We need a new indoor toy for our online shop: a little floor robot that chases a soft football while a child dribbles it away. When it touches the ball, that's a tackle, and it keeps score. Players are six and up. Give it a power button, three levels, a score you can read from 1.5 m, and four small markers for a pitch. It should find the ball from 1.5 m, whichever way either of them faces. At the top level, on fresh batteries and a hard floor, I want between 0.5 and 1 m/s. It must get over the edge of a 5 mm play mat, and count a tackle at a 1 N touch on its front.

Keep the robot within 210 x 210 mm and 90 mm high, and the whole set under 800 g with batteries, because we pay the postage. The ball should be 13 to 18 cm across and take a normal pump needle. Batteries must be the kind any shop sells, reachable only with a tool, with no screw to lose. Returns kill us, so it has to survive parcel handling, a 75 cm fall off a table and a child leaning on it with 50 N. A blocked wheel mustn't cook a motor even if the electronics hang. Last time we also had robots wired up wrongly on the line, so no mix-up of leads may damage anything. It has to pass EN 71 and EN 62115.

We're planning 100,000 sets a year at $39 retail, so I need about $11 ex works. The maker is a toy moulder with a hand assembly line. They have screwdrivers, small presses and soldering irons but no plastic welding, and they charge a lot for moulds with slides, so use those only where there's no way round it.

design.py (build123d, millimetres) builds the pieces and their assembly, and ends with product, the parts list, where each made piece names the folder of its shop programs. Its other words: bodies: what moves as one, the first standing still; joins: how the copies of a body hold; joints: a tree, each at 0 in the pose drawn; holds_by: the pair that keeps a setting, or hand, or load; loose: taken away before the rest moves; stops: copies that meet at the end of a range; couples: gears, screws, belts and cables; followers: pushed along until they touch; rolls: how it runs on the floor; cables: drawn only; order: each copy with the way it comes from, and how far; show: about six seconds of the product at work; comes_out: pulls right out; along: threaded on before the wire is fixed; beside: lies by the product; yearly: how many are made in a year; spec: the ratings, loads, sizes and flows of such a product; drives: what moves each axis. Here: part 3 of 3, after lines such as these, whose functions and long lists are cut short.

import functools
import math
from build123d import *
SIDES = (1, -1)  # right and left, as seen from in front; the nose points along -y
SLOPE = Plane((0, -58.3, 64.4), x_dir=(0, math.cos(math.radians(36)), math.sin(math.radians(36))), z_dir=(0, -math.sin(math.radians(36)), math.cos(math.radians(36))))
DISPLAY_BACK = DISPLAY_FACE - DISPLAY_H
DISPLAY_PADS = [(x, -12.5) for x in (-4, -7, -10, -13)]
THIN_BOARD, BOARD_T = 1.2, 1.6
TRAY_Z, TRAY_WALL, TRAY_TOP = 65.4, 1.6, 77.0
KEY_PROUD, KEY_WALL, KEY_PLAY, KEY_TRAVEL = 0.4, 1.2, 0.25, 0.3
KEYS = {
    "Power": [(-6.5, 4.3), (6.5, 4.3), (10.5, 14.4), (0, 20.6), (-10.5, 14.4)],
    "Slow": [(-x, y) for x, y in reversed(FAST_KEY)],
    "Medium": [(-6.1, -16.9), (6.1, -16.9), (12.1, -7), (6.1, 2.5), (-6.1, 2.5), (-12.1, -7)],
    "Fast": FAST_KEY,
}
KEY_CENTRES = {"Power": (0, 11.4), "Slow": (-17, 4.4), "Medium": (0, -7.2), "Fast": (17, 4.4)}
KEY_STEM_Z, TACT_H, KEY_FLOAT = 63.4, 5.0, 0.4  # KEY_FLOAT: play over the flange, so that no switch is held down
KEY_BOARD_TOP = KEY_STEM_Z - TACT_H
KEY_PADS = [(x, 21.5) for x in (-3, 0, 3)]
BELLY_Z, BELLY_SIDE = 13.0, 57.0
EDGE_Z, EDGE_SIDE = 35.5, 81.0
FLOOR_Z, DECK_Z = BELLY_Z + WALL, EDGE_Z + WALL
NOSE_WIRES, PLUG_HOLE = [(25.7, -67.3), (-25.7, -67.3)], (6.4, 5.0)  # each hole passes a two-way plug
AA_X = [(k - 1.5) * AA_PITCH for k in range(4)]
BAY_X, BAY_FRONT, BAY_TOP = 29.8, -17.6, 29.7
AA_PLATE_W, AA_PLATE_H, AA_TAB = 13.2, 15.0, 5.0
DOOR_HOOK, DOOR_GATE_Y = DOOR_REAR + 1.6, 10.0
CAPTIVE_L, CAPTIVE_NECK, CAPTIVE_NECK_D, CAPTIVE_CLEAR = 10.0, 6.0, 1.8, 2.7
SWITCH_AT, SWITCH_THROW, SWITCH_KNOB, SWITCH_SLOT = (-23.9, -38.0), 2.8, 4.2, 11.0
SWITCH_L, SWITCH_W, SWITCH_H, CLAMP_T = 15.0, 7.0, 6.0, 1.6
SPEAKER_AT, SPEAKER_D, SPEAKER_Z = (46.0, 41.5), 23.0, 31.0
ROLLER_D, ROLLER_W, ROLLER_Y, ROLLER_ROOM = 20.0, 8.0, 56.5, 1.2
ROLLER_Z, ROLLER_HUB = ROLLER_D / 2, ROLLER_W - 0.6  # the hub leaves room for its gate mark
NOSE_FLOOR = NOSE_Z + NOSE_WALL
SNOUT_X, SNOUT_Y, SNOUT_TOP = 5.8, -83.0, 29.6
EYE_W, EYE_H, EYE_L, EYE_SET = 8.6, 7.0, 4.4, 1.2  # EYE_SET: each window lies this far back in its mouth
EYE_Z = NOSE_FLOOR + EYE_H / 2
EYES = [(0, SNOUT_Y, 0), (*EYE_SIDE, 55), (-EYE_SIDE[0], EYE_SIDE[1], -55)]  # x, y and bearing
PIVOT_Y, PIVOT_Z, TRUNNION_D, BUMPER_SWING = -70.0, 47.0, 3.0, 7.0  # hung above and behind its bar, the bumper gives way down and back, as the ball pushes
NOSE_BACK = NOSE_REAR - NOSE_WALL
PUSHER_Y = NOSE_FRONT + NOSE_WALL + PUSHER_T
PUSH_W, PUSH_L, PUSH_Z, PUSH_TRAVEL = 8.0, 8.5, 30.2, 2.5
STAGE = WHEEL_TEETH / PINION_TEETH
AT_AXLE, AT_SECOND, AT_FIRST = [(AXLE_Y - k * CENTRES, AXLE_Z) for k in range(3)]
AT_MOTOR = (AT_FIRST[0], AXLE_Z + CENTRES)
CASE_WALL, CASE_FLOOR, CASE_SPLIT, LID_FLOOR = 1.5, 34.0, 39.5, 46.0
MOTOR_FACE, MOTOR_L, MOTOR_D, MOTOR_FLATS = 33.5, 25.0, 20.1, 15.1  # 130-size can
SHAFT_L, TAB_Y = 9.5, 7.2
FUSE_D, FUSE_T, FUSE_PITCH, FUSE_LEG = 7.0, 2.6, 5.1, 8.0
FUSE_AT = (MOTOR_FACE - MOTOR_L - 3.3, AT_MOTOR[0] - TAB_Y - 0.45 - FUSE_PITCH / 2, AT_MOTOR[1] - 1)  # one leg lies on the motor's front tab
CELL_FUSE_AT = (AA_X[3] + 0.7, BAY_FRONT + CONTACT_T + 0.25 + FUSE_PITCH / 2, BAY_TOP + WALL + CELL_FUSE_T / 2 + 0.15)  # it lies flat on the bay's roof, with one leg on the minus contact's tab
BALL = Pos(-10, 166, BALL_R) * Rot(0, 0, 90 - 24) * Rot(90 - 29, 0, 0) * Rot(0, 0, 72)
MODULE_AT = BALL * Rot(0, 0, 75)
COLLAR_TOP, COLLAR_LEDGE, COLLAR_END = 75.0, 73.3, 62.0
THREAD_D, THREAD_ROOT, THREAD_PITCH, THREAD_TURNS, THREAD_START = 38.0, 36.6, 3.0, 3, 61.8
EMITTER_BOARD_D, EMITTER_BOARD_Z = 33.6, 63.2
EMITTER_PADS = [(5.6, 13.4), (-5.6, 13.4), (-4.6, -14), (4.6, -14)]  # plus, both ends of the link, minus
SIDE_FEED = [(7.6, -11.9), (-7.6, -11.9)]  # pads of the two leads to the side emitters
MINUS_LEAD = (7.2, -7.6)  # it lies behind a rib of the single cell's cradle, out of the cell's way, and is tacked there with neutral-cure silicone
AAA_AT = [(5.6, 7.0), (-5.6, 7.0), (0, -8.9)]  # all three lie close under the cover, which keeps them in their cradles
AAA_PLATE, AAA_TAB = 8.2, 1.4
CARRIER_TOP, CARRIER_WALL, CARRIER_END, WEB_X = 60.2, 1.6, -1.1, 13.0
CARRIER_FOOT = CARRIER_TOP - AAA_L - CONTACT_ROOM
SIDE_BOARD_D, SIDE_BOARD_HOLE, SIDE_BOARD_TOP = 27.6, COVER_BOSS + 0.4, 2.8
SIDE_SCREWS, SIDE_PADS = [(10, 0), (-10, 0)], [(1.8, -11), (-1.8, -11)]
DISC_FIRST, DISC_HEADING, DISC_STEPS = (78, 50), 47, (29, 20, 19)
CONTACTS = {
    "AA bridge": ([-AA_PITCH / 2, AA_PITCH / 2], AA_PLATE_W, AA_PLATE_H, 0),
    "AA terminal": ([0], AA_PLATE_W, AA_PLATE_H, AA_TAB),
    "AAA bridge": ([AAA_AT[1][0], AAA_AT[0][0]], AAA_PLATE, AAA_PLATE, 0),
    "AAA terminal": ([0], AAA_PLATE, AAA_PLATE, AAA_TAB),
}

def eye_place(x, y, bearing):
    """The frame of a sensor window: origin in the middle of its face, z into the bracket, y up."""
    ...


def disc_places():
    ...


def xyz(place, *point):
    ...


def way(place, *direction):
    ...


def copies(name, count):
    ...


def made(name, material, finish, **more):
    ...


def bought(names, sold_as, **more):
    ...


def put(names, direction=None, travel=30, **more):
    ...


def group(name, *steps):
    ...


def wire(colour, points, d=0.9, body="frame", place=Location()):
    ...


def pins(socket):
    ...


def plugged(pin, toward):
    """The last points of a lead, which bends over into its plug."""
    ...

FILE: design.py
def robot_cables():
    sx, sy = SWITCH_AT
    tab_z, lug_z, motor_x = BAY_TOP + AA_TAB - 1, FLOOR_Z + SWITCH_H + 3, MOTOR_FACE - MOTOR_L - 3.6
    supply, nose, cables = pins("supply"), pins("nose"), []
    # cells, mode switch and main board
    cables.append(wire("red", [(AA_X[0], BAY_FRONT + 0.2, tab_z), (-15, -17.4, 33.6), (-8, -18.2, 33.6), (-4, -22.5, 32), (-4.5, -28, 27.5), (-10, -31.5, 26.5), (-19, -32, 27.8), (sx, sy + 4, 27), (sx, sy + 1.6, lug_z)], 1.1))
    cables.append(wire("red", [(sx - 3.6, sy + 1.6, lug_z), (sx - 2.6, sy + 0.6, 26), (sx, sy, 27.3), (sx + 2.6, sy + 0.6, 26), (sx + 3.6, sy + 1.6, lug_z)]))
    for k, (colour, x, y, pin) in enumerate((("red", 3.6, 1.6, supply[0]), ("yellow", 3.6, -1.6, supply[2]), ("black", 0, -1.6, supply[3]))):
        cables.append(wire(colour, [(sx + x, sy + y, lug_z), (sx + x + 4, sy + y, 26.6), (-10, -37 - k, 26.5), (-3.2 + k, -33, 29), (-3.2 + k, -27, 37), (-3.2 + k, -23, 45 - k), (-8, -17.5, 48.5 - k), *plugged(pin, (2.8, -2.8))], 1.1 if k == 0 else 0.9))
    fused = (CELL_FUSE_AT[0] - 1.2, CELL_FUSE_AT[1] + FUSE_PITCH / 2, CELL_FUSE_AT[2] + 0.2)  # on the cell fuse's free leg
    cables.append(wire("black", [fused, (19.8, -15.6, 35.6), (16, -17.3, 36), (6, -17.3, 41), (-6, -17, 44), *plugged(supply[1], (3, -2.5))], 1.1))
    # motors; the white lead goes through the fuse
    for s, socket in zip(SIDES, ("right motor", "left motor")):
        near, far = pins(socket)[::s]
        cables.append(wire("blue", [(s * motor_x, AT_MOTOR[0] + TAB_Y, AT_MOTOR[1] + 0.8), (s * motor_x, -23, 44), (s * 5.2, -18.5, 48), *plugged(near, (-1.5 - 1.5 * s, -3))]))
        leg = (s * FUSE_AT[0], FUSE_AT[1] - FUSE_PITCH / 2 - 0.2, FUSE_AT[2] + 1)
        cables.append(wire("white", [leg, (leg[0], -47.5, 41.5), (leg[0], -48, 48.5), (leg[0], -41, 52.5), (leg[0], -29, 51.5), (s * 5.4, -19, 49.5), *plugged(far, (-1.5 - 1.5 * s, -3))]))
    # side receivers, through the deck and over the motors
    for s, at, socket in zip(SIDES, EYES[1:], ("right receiver", "left receiver")):
        for u, colour, pin in zip((-1.27, 1.27), ("green", "grey"), pins(socket)):
            x, y, z = xyz(eye_place(*at), u, 0, EYE_L + 3.6)
            hole = (s * NOSE_WIRES[0][0] - s * 0.6, NOSE_WIRES[0][1] + s * u * -0.6)
            cables.append(wire(colour, [(x, y, z), (x + s * 0.3, y - 0.3, z + 3.5), (*hole, EDGE_Z - 0.5), (*hole, DECK_Z + 2), (s * 25 + u / 2, -57, 48), (s * 25 + u / 2, -42, 51), (s * 26.5 + u / 2, -20, 50.5), *plugged(pin, (0, -4))], 0.8))
    # front receiver and bumper switch, between the motors
    for k, (colour, pin) in enumerate(zip(("green", "grey", "orange", "brown"), nose)):
        x = (-1.3, 1.3)[k % 2]
        start = [(x, SNOUT_Y + EYE_SET + EYE_L + 3.6, EYE_Z), (x, -68, NOSE_FLOOR + 2.5), (x, -58, NOSE_FLOOR + 2.5), (x, -52, NOSE_FLOOR + 4)] if k < 2 else [(x, NOSE_BACK + 1.2, PUSH_Z), (x, -52, PUSH_Z + 0.8)]
        cables.append(wire(colour, [*start, (k * 0.9, -44, 34), (k * 0.9, -34, 41), (k * 0.9, -22, 47.5), *plugged(pin, (0, -4))], 0.8))
    # looms to the dome, with slack for lifting it off; the display's stays inboard of the wheel's shield
    for k, (colour, (u, v), pin) in enumerate(zip(("red", "black", "yellow", "white"), DISPLAY_PADS, pins("display"))):
        start = [xyz(SLOPE.location, u, v - out, DISPLAY_BACK - THIN_BOARD - down) for out, down in ((0, 0), (3, 3.5))]
        cables.append(wire(colour, [*start, (23, -51 - k, 51 - k), (30, -44, 54 + k), (33 + k, -22, 53), (35 + k, 10, 47), (37 + k, 27 + k, 45), (31, 29 + k, 48), *plugged(pin, (1, 4))], 0.8))
    for k, (colour, (x, y), pin) in enumerate(zip(("red", "black", "yellow"), KEY_PADS, pins("buttons"))):
        cables.append(wire(colour, [(x, y, KEY_BOARD_TOP - BOARD_T), (x + 0.5, y + 4, 52.5), (x + 3, 40, 51), (x + 2, 56 + k, 42), (-12, 58 + k, 42), (-13 + k, 46, 47), *plugged(pin, (0, 4))], 0.8))
    for y, colour, pin in zip((2, -2), ("red", "black"), pins("speaker")):
        cables.append(wire(colour, [(SPEAKER_AT[0] - 8, SPEAKER_AT[1] + y, SPEAKER_Z + 2.8), (35, 42.5 + y, 39), (26, 44 + y, 44), (pin[0] + 4, 43 + y, 47), *plugged(pin, (0, 4))], 0.8))
    return cables


def module_cables():
    reach, z, cables = AAA_PLATE / 2 + AAA_TAB - 0.6, CARRIER_TOP - 0.4, []
    for colour, (x, y), pad in zip(("red", "yellow", "yellow"), AAA_AT, EMITTER_PADS):
        tab = (x, y + math.copysign(reach, y), z)
        cables.append(wire(colour, [tab, ((x + pad[0]) / 2, math.copysign(12.6 if y > 0 else 14.2, y), CARRIER_TOP + 1.2), (*pad, EMITTER_BOARD_Z)], 0.7, "ball module", MODULE_AT))
    run = [(0, AAA_AT[2][1] - reach, CARRIER_FOOT + 0.4), (3.6, -13, 11), (6.5, -11, 14), *((*MINUS_LEAD, z) for z in (26, 35, 44)), (7.1, -9.4, 51), (5.9, -12.4, 58.4), (*EMITTER_PADS[3], EMITTER_BOARD_Z)]
    cables.append(wire("black", run, 0.7, "ball module", MODULE_AT))
    for s, colour, (x, y), pad in zip(SIDES, ("red", "blue"), SIDE_FEED, SIDE_PADS):
        run = [(x, y, EMITTER_BOARD_Z), (x, y + 0.2, 57), (s * 7.6, -11, 35), (s * 7.6, -11, 10), (s * 4.6, -11.4, 6.6), (*pad, SIDE_BOARD_TOP)]
        cables.append(wire(colour, run, 0.7, "ball module", MODULE_AT))
    return cables


def drive_steps(n, side):
    # gears, pins and axle are greased before the lid goes on
    out, inward = (SIDES[n - 1], 0, 0), (-SIDES[n - 1], 0, 0)
    first, second = 2 * n - 1, 2 * n
    return group(
        f"{side.lower()} drive",
        put(f"{side} gear case-1"),
        group(f"motor {n}", put([f"Motor-{n}", f"Motor shaft-{n}"]), put(f"Pinion-{n}", out, 12)),
        put(f"@motor {n}", out, 40),
        put([f"Gear pin-{first}", f"Gear pin-{second}"], out, 15), put(f"Compound gear-{first}", out, 15), put(f"Compound gear-{second}", out, 15),
        group(f"axle {n}", put(f"Axle-{n}"), put(f"Output gear-{n}", inward, 20)), put(f"@axle {n}", out, 15),
        put(f"{side} gear lid-1", out, 30), put([f"Lid screw-{first}", f"Lid screw-{second}"], inward, 36),
        put(f"Suppression capacitor-{n}", inward, 10), put(f"Motor fuse-{n}", inward, 10),
        group(f"wheel {n}", put(f"Wheel hub-{n}"), put(f"Tyre-{n}", out, 12)), put(f"@wheel {n}", out, 15),
    )


UP, BELOW, ACROSS = (0, 0, 1), (0, 0, -1), (1, 0, 0)
BEHIND_WINDOW, OUT, IN = way(SLOPE.location, 0, 0, -1), way(BALL, 0, 0, 1), way(BALL, 0, 0, -1)
PAIR_SIDE, SINGLE_SIDE = way(MODULE_AT, 0, 1, 0), way(MODULE_AT, 0, -1, 0)
DRIVES = ((1, "right"), (2, "left"))
MODULE_PIECES = ["Module cap-1", "Module O-ring-1", "Emitter board-1", *copies("Infrared emitter", 3), "Module body-1", *copies("Cap screw", 2), "AAA bridge-1", *copies("AAA terminal", 4),
                 *copies("Cell spring", 7)[4:], *copies("AAA cell", 3), "Module battery cover-1", "Cover screw-1", "Cover clip-1", "Cover insert-1",
                 "Side emitter board-1", *copies("Side emitter", 4), *copies("Side board screw", 2)]
BALL_PIECES = ["Ball skin-1", "Air valve-1", "Ball socket-1", "Ball collar-1"]
CHASE = 260.0
BLACK, GREEN, LIME, NATURAL = "#141416 plastic", "#4da53a plastic", "#a6dc3c plastic", "#f0eee4 plastic"
MOTOR_RPM, MOTOR_STALL, GEAR_EFFICIENCY = 11500, 0.002, 0.9**3
MOTOR_OHMS, FUSE_OHMS = 7.1, 0.9
FUSED = MOTOR_OHMS / (MOTOR_OHMS + FUSE_OHMS)

product = {
    "name": "Ball-chasing football robot toy with infrared ball",
    "yearly": 100000,
    "pieces": {
        **made("Chassis", "ABS", GREEN), **made("Dome", "ABS", BLACK), **made("Recess tray", "ABS", BLACK),
        **{k: v for name in KEYS for k, v in made(f"{name} button", "ABS", LIME).items()},
        **made("Display window", "ABS", "clear"), **made("Battery door", "ABS", GREEN), **made("Switch clamp", "ABS", BLACK), **made("Roller cover", "ABS", GREEN),
        **made("Nose bracket", "ABS", GREEN), **made("Sensor window", "PC", BLACK), **made("Bumper", "acetal (POM)", "#222224 plastic"),
        **{k: v for side in ("Right", "Left") for half in ("case", "lid") for k, v in made(f"{side} gear {half}", "acetal (POM)", "#c9c9c4 plastic").items()},
        **made("Pinion", "acetal (POM)", NATURAL), **made("Compound gear", "acetal (POM)", NATURAL), **made("Output gear", "acetal (POM)", NATURAL),
        **made("Axle", "cold-heading steel C10C", "nickel"), **made("Wheel hub", "ABS", BLACK), **made("Tyre", "TPE", "black rubber"), **made("Roller", "acetal (POM)", BLACK),
        **{k: v for name in CONTACTS for k, v in made(name, "steel DC01", "nickel").items()},
        **made("Cell spring", "spring steel", "nickel"),
        **made("Main board", "FR4", "green"), **made("Button board", "FR4", "green"), **made("Display board", "FR4", "black"), **made("Emitter board", "FR4", "white"), **made("Side emitter board", "FR4", "white"),
        # The skin is coloured with a dye that passes 940 nm, and has no opaque pigment.
        # The skin is soft, plasticised PVC, which stretches over the rigid socket and collar; both grades go by one name here
        **made("Ball skin", "PVC", "#7cc62e plastic"), **made("Ball socket", "PVC", "clear"), **made("Ball collar", "PVC", BLACK), **made("Module cap", "PC", "clear"),
        **made("Module body", "PC", "clear"), **made("Module battery cover", "PC", "clear"), **made("Marker disc", "ABS", "#55c414 plastic"),
        **bought("Dome screw, Tray screw, Lid screw, Drive screw, Nose screw, Roller screw", "TAPPING 2.6x8"),
        **bought("Button board screw, Display screw, Main board screw, Clamp screw, Side board screw", "TAPPING 2.2x6.5"),
        **bought("Cap screw", "TAPPING 2.2x9.5"), **bought("Door insert, Cover insert", "INSERT M2.5x4"), **bought("Module O-ring", "ORING 36.5x1"),
        **bought("Door screw, Cover screw", "captive pan-head screw M2.5 x 10, neck 1.8 x 6, cross recess", finish="zinc steel", material="steel", grams=0.5,
                 threads=[{"male": True, "d": 2.5, "pitch": 0.45, "from": [0, 0, -CAPTIVE_NECK], "to": [0, 0, -CAPTIVE_L]}]),
        **bought("Door clip, Cover clip", "push-on retaining clip for M2.5 captive screws, 4.5 x 0.3", finish="zinc steel", material="spring steel", grams=0.03, flexible=True),
        **bought("Gear pin, Roller pin", "ISO2338 2x12"), **bought("AA cell", "CELL AA", grams=23), **bought("AAA cell", "CELL AAA", grams=11.5),
        **bought("Motor", "130-size brushed DC motor 6 V 11500 rpm, 2 mN m and 0.85 A at stall, knurled shaft end", finish="zinc steel", material="steel", grams=16),
        **bought("Motor shaft", "130-size brushed DC motor 6 V 11500 rpm, 2 mN m and 0.85 A at stall, knurled shaft end", finish="steel", material="steel", grams=0.9),
        **bought("Suppression capacitor", "ceramic disc capacitor 100 nF 50 V", finish="#c8772e plastic", material="ceramic", grams=0.1),
        **bought("Motor fuse", "resettable PTC fuse, radial, holds 0.3 A, trips at 0.6 A, 0.9 ohm", finish="#d9b23a plastic", material="epoxy", grams=0.2),
        **bought("Cell fuse", "resettable PTC fuse, radial, holds 0.9 A, trips at 1.8 A, 0.1 ohm", finish="#d9b23a plastic", material="epoxy", grams=0.4),
        **bought("Tactile switch, Tactile plunger", "tactile switch 6 x 6 x 5, 2.6 N, 50 mA", finish=BLACK, material="PA6", grams=0.15),
        **bought("Bumper switch, Bumper switch plunger", "momentary push switch 8 x 8 x 13.5 with return spring, makes at 1 mm and 1 N, 2.5 mm travel, 100 mA", finish="#d8d8d8 plastic", material="PA6", grams=0.35),
        **bought("Mode switch", "slide switch, two poles, on-off-on, 2 A", finish="zinc steel", material="steel", grams=1.4),
        **bought("Mode switch knob", "slide switch, two poles, on-off-on, 2 A", finish=BLACK, material="PA6", grams=0.2),
        **bought("Display", "four-digit seven-segment LED display 0.39 in, red", finish="#19161a plastic", material="PC", grams=3.5),
        **bought("Display LED segments", "four-digit seven-segment LED display 0.39 in, red", finish="#e8202a plastic", material="epoxy", grams=0.6),
        **bought("Infrared receiver", "3 mm flat-top phototransistor 940 nm, 110 degree view", finish="#202030 plastic", material="epoxy", grams=0.1),
        **bought("Infrared emitter", "5 mm infrared LED 940 nm 100 mA 0.15 W", finish="white plastic", material="epoxy", grams=0.3),
        **bought("Side emitter", "3 mm infrared LED 940 nm 100 mA 0.15 W", finish="white plastic", material="epoxy", grams=0.1),
        **bought("Speaker", "speaker 23 mm 16 ohm 0.25 W", finish="zinc steel", material="steel", grams=3),
        **bought("Air valve", "ball valve plug for a 2 mm pump needle", finish="black rubber", material="rubber", grams=0.4),
        **bought("Warning label", "printed self-adhesive label 50 x 25, 'Warning! Never stand on the robot. It can roll away underfoot.'", finish="white plastic", material="PVC", grams=0.3),
    },
    "bodies": {
        "frame": ["Chassis-1"],
        **{body: parts for n, side in DRIVES for body, parts in {
            f"{side} wheel": [f"Axle-{n}", f"Output gear-{n}", f"Wheel hub-{n}", f"Tyre-{n}"], f"{side} second gear": [f"Compound gear-{2 * n}"],
            f"{side} first gear": [f"Compound gear-{2 * n - 1}"], f"{side} rotor": [f"Motor shaft-{n}", f"Pinion-{n}"]}.items()},
        "rear roller": ["Roller-1"],
        "bumper": ["Bumper-1"], "bumper switch": ["Bumper switch plunger-1"], "mode switch": ["Mode switch knob-1"],
        **{f"{name.lower()} button": [f"{name} button-1", f"Tactile plunger-{k + 1}"] for k, name in enumerate(KEYS)},
        "ball": BALL_PIECES, "ball module": MODULE_PIECES, **{f"disc {k}": [f"Marker disc-{k}"] for k in (1, 2, 3, 4)},
    },

    "joins": [
        *(join for n, side in DRIVES for join in [
            [f"Pinion-{n}", f"Motor shaft-{n}", "press"], [f"Output gear-{n}", f"Axle-{n}", "press"], [f"Wheel hub-{n}", f"Axle-{n}", "press"], [f"Tyre-{n}", f"Wheel hub-{n}", "press"],
            [f"Suppression capacitor-{n}", f"Motor-{n}", "solder"], [f"Motor fuse-{n}", f"Motor-{n}", "solder"]]),
        ["Display window-1", "Dome-1", "glue"], ["Display-1", "Display board-1", "solder"], ["Speaker-1", "Chassis-1", "glue"], ["Door insert-1", "Chassis-1", "press"],
        ["Cover insert-1", "Module body-1", "press"],
        ["Cell fuse-1", "AA terminal-2", "solder"], ["Warning label-1", "Battery door-1", "glue"],
        *([switch, "Button board-1", "solder"] for switch in copies("Tactile switch", 4)),
        *([window, "Nose bracket-1", "glue"] for window in copies("Sensor window", 3)),
        *([f"Infrared receiver-{k}", f"Sensor window-{k}", "glue"] for k in (1, 2, 3)),
        *([f"Cell spring-{k + 1}", plate, "solder"] for k, plate in enumerate(["AA bridge-2", "AA bridge-1", "AA bridge-3", "AA terminal-2", "AAA bridge-1", "AAA terminal-2", "AAA terminal-4"])),
        *([plate, "Chassis-1", "press"] for plate in copies("AA bridge", 3) + copies("AA terminal", 2)),
        *([plate, "Module body-1", "press"] for plate in ["AAA bridge-1", *copies("AAA terminal", 4)]),
        *([lamp, "Emitter board-1", "solder"] for lamp in copies("Infrared emitter", 3)), *([lamp, "Side emitter board-1", "solder"] for lamp in copies("Side emitter", 4)),
        ["Ball socket-1", "Ball skin-1", "glue"], ["Ball collar-1", "Ball socket-1", "glue"], ["Air valve-1", "Ball skin-1", "press"], ["Module O-ring-1", "Module cap-1", "press"],
    ],
    "joints": [
        *({"name": f"{side} {part}", "type": "hinge", "on": "frame", "moves": f"{side} {part}", "at": [SIDES[n - 1] * CASE_SPLIT, *at], "axis": ACROSS}
          for n, side in DRIVES for part, at in (("wheel", AT_AXLE), ("second gear", AT_SECOND), ("first gear", AT_FIRST), ("rotor", AT_MOTOR))),
        {"name": "rear roller", "type": "hinge", "on": "frame", "moves": "rear roller", "at": [0, ROLLER_Y, ROLLER_Z], "axis": ACROSS},
        # The switch's own spring holds the bumper out. The switch makes at half of the swing, and the dome takes the ball's blow just before its end.
        {"name": "bumper", "type": "hinge", "on": "frame", "moves": "bumper", "at": [0, PIVOT_Y, PIVOT_Z], "axis": ACROSS, "range": [0, BUMPER_SWING], "holds_by": ["Bumper switch plunger-1", "Bumper-1"]},
        {"name": "bumper switch", "type": "slide", "on": "frame", "moves": "bumper switch", "at": [0, PUSHER_Y, PUSH_Z], "axis": [0, 1, 0], "range": [0, PUSH_TRAVEL]},
        # The mode switch has three detents: hard floor (as drawn), off and carpet.
        {"name": "mode switch", "type": "slide", "on": "frame", "moves": "mode switch", "at": [*SWITCH_AT, FLOOR_Z], "axis": ACROSS, "range": [0, 2 * SWITCH_THROW], "holds_by": ["Mode switch-1", "Mode switch knob-1"]},
        *({"name": f"{name.lower()} button", "type": "slide", "on": "frame", "moves": f"{name.lower()} button", "at": [*KEY_CENTRES[name], TRAY_Z], "axis": BELOW, "range": [-KEY_FLOAT, KEY_TRAVEL],
           "holds_by": [f"Tactile switch-{k + 1}", f"Tactile plunger-{k + 1}"]} for k, name in enumerate(KEYS)),
        *({"name": name, "type": "slide", "on": "frame", "moves": name, "at": at, "axis": [0, 1, 0], "range": [0, CHASE], "loose": True} for name, at in (("ball", xyz(BALL, 0, 0, 0)), ("disc 1", [*DISC_FIRST, 0]))),
        *({"name": f"disc {k + 1}", "type": "slide", "on": f"disc {k}", "moves": f"disc {k + 1}", "at": xyz(disc_places()[k], 0, 0, 0), "axis": UP, "range": [0, 10], "loose": True} for k in (1, 2, 3)),
        {"name": "ball module", "type": "screw", "on": "ball", "moves": "ball module", "at": xyz(BALL, 0, 0, COLLAR_END), "axis": OUT, "pitch": THREAD_PITCH, "range": [0, 360 * THREAD_TURNS], "comes_out": True,
         "holds_by": ["Module O-ring-1", "Ball collar-1"]},
    ],
    "stops": [
        {"joint": "bumper", "at": 0, "between": ["Bumper-1", "Nose bracket-1"]}, {"joint": "bumper", "at": BUMPER_SWING, "between": ["Bumper-1", "Nose bracket-1"]},
        *({"joint": "mode switch", "at": at, "between": ["Mode switch knob-1", "Mode switch-1"]} for at in (0, 2 * SWITCH_THROW)),
        *(stop for k, name in enumerate(KEYS) for stop in (
            {"joint": f"{name.lower()} button", "at": -KEY_FLOAT, "between": [f"{name} button-1", "Recess tray-1"]},
            {"joint": f"{name.lower()} button", "at": KEY_TRAVEL, "between": [f"Tactile plunger-{k + 1}", f"Tactile switch-{k + 1}"]})),
        {"joint": "ball module", "at": 0, "between": ["Module cap-1", "Ball collar-1"]},
    ],
    "couples": [couple for n, side in DRIVES for couple in (
        {"follows": f"{side} second gear", "drive": f"{side} wheel", "ratio": -STAGE, "between": [f"Compound gear-{2 * n}", f"Output gear-{n}"]},
        {"follows": f"{side} first gear", "drive": f"{side} second gear", "ratio": -STAGE, "between": [f"Compound gear-{2 * n - 1}", f"Compound gear-{2 * n}"]},
        {"follows": f"{side} rotor", "drive": f"{side} first gear", "ratio": -STAGE, "between": [f"Pinion-{n}", f"Compound gear-{2 * n - 1}"]})],
    "followers": [{"joint": "bumper switch", "between": ["Bumper switch plunger-1", "Bumper-1"], "toward": -1}],
    "drives": [{"joint": f"{side} wheel", "by": [f"Motor-{n}", f"Motor shaft-{n}"], "rated": round(MOTOR_STALL / 4 * STAGE**3 * GEAR_EFFICIENCY, 3),
                "peak": round(FUSED * MOTOR_STALL * STAGE**3 * GEAR_EFFICIENCY, 3), "speed": round((1 - 0.25 / FUSED) * MOTOR_RPM * 6 / STAGE**3)} for n, side in DRIVES],
    "rolls": {"along": [0, -1, 0], "wheels": [["right wheel", "Tyre-1"], ["left wheel", "Tyre-2"], ["rear roller", "Roller-1"]]},
    # Rails. 6 V, 2 A at most: four AA cells with a resettable fuse on their minus tab, red lead through the mode switch, then the main board's reverse-polarity FET.
    #   3.3 V, 150 mA: the main board's regulator. Ball: 4.5 V, 0.33 A in pulses, from three AAA cells, with a resettable fuse (holds 0.35 A, trips at 0.75 A) in their link on the emitter board, then its reverse-polarity FET;
    #   a diode and 47 uF carry its controller through a kick that lifts a cell off its contact. Side emitters: the emitter board's FET, red and blue leads.
    # Motors (0.85 A at stall): a MOSFET bridge each on the main board (4 A), blue and white leads. No brakes and no encoders;
    #   a PTC fuse on each motor's tab cuts a stall, whatever the controller does.
    # Receivers: three amplifiers and ADC inputs, green and grey leads. Bumper switch: an input, orange and brown. Carpet setting: an input, yellow and black.
    # Signal leads and their returns: 2.2 kilohm in series; the display's signal leads: 1 kilohm at each board.
    # Display: TM1650 on its own board with a reverse-polarity FET, four-wire loom. Buttons: three-wire loom; the power button stops both drives, and the mode switch breaks the supply.
    # Speaker: a transistor on the main board, red and black leads.
    # Plugs: JST PH (2 A) for cells, motors and buttons, JST ZH (1 A) for nose and side receivers, Molex PicoBlade (1 A) for display and speaker.
    # Leads end in these plugs at the main board and are soldered at their other ends; they are drawn without the plugs
    "cables": robot_cables() + module_cables(),
    "order": [
        put("Chassis-1"), put("Door insert-1", UP, 20),
        *(group(f"contact {k + 1}", put(plate), put(f"Cell spring-{k + 1}", (0, 1 if k % 2 else -1, 0), 8)) for k, plate in enumerate(["AA bridge-2", "AA bridge-1", "AA bridge-3", "AA terminal-2"])),
        *(put(f"@contact {k}", BELOW, 25) for k in (1, 2, 3, 4)), put("AA terminal-1", BELOW, 25), put("Cell fuse-1", UP, 20),
        put(["Mode switch-1", "Mode switch knob-1"], UP), put("Switch clamp-1", UP), put(copies("Clamp screw", 2), UP), put("Speaker-1", UP),
        group("roller", put("Roller-1"), put("Roller pin-1", ACROSS, 14)), put("@roller", BELOW, 20), put("Roller cover-1", BELOW, 15), put(copies("Roller screw", 2), BELOW, 15),
        group(
            "nose", put("Nose bracket-1"),
            *(step for k, at in enumerate(EYES, 1) for step in (group(f"sensor {k}", put(f"Sensor window-{k}"), put(f"Infrared receiver-{k}", way(eye_place(*at), 0, 0, 1), 8)), put(f"@sensor {k}", UP, 16))),
            put(["Bumper switch-1", "Bumper switch plunger-1"], UP, 15)),
        put("@nose", BELOW, 25), put(copies("Nose screw", 2), UP, 15), put("Bumper-1", UP, 25),
        *(step for n, side in DRIVES for step in (drive_steps(n, side.title()), put(f"@{side} drive", UP, 60))), put(copies("Drive screw", 4), UP, 40),
        put("Main board-1", UP), put(copies("Main board screw", 4), UP, 20),
        group(
            "dome", put("Dome-1"), put("Display window-1", BEHIND_WINDOW, 50),
            group("display", put("Display board-1"), put(["Display-1", "Display LED segments-1"], way(SLOPE.location, 0, 0, 1), 10)),
            put("@display", BEHIND_WINDOW, 40), put(copies("Display screw", 2), BEHIND_WINDOW, 40),
            group(
                "controls", put("Recess tray-1"), put([f"{name} button-1" for name in KEYS], BELOW, 18),
                group("button board", put("Button board-1"), *(put([f"Tactile switch-{k}", f"Tactile plunger-{k}"], UP, 8) for k in (1, 2, 3, 4))),
                put("@button board", BELOW, 12), put(copies("Button board screw", 4), BELOW, 12)),
            put("@controls", BELOW, 45), put(copies("Tray screw", 3), BELOW, 40)),
        put("@dome", UP, 50), put(copies("Dome screw", 6), BELOW, 35),
        put(copies("AA cell", 4), BELOW, 25),
        put("Door clip-1", BELOW, 6),
        put("Battery door-1", path=[[0, 0, -0.6], [0, -1.2, -0.8], [0, 0, -20]], turn={"at": [0, DOOR_HOOK, BELLY_Z], "axis": ACROSS, "angle": 35}), put("Door screw-1", BELOW, 15), put("Warning label-1", BELOW, 10),
        group(
            "ball", put("Ball skin-1"), put("Air valve-1", IN, 14), put("Ball socket-1", OUT, 85), put("Ball collar-1", OUT, 16),
            group(
                "module", put("Module body-1"), put("Cover insert-1", IN, 12),
                *(group(f"contact {k}", put(plate), put(f"Cell spring-{k}", toward, 8)) for k, plate, toward in ((5, "AAA bridge-1", OUT), (6, "AAA terminal-2", IN), (7, "AAA terminal-4", OUT))),
                put("@contact 5", PAIR_SIDE, 16), put("@contact 6", PAIR_SIDE, 16), put("AAA terminal-1", PAIR_SIDE, 16), put("@contact 7", SINGLE_SIDE, 16), put("AAA terminal-3", SINGLE_SIDE, 16),
                group("emitters", put("Emitter board-1"), put(copies("Infrared emitter", 3), OUT, 10)), put("@emitters", OUT, 10),
                group("cap", put("Module cap-1"), put("Module O-ring-1", IN, 14)), put("@cap", OUT, 18), put(copies("Cap screw", 2), IN, 70),
                group("side emitters", put("Side emitter board-1"), put(copies("Side emitter", 4), OUT, 8)), put("@side emitters", IN, 12), put(copies("Side board screw", 2), IN, 10),
                put(copies("AAA cell", 2), PAIR_SIDE, 20), put("AAA cell-3", SINGLE_SIDE, 20),
                group("cover", put("Module battery cover-1"), put("Cover screw-1", IN, 12), put("Cover clip-1", OUT, 65)), put("@cover", IN, 65)),
            # the O-ring and the collar's mouth get silicone grease before the module goes in
            put("@module", path=[way(BALL, 0, 0, THREAD_TURNS * THREAD_PITCH), way(BALL, 0, 0, 80)], lead=THREAD_PITCH, at=xyz(BALL, 0, 0, COLLAR_END))),
        put("@ball", (0, 1, 0), 60), *(put(disc, UP, 10) for disc in copies("Marker disc", 4)),
    ],
    "show": [
        {"move": {"medium button": KEY_TRAVEL}, "seconds": 0.3}, {"move": {"medium button": 0}, "light": True, "seconds": 0.3},
        {"move": {"roll": CHASE, "ball": CHASE, "disc 1": CHASE}, "seconds": 1.5}, {"move": {"bumper": BUMPER_SWING}, "seconds": 0.2}, {"move": {"bumper": 0}, "seconds": 0.2},
        {"move": {"roll": 0, "ball": 0, "disc 1": 0}, "seconds": 1.5},
    ],
    "beside": copies("Marker disc", 4),
    "spec": {"grams": 640, "volts": 6, "use": "toy, indoor"},
}
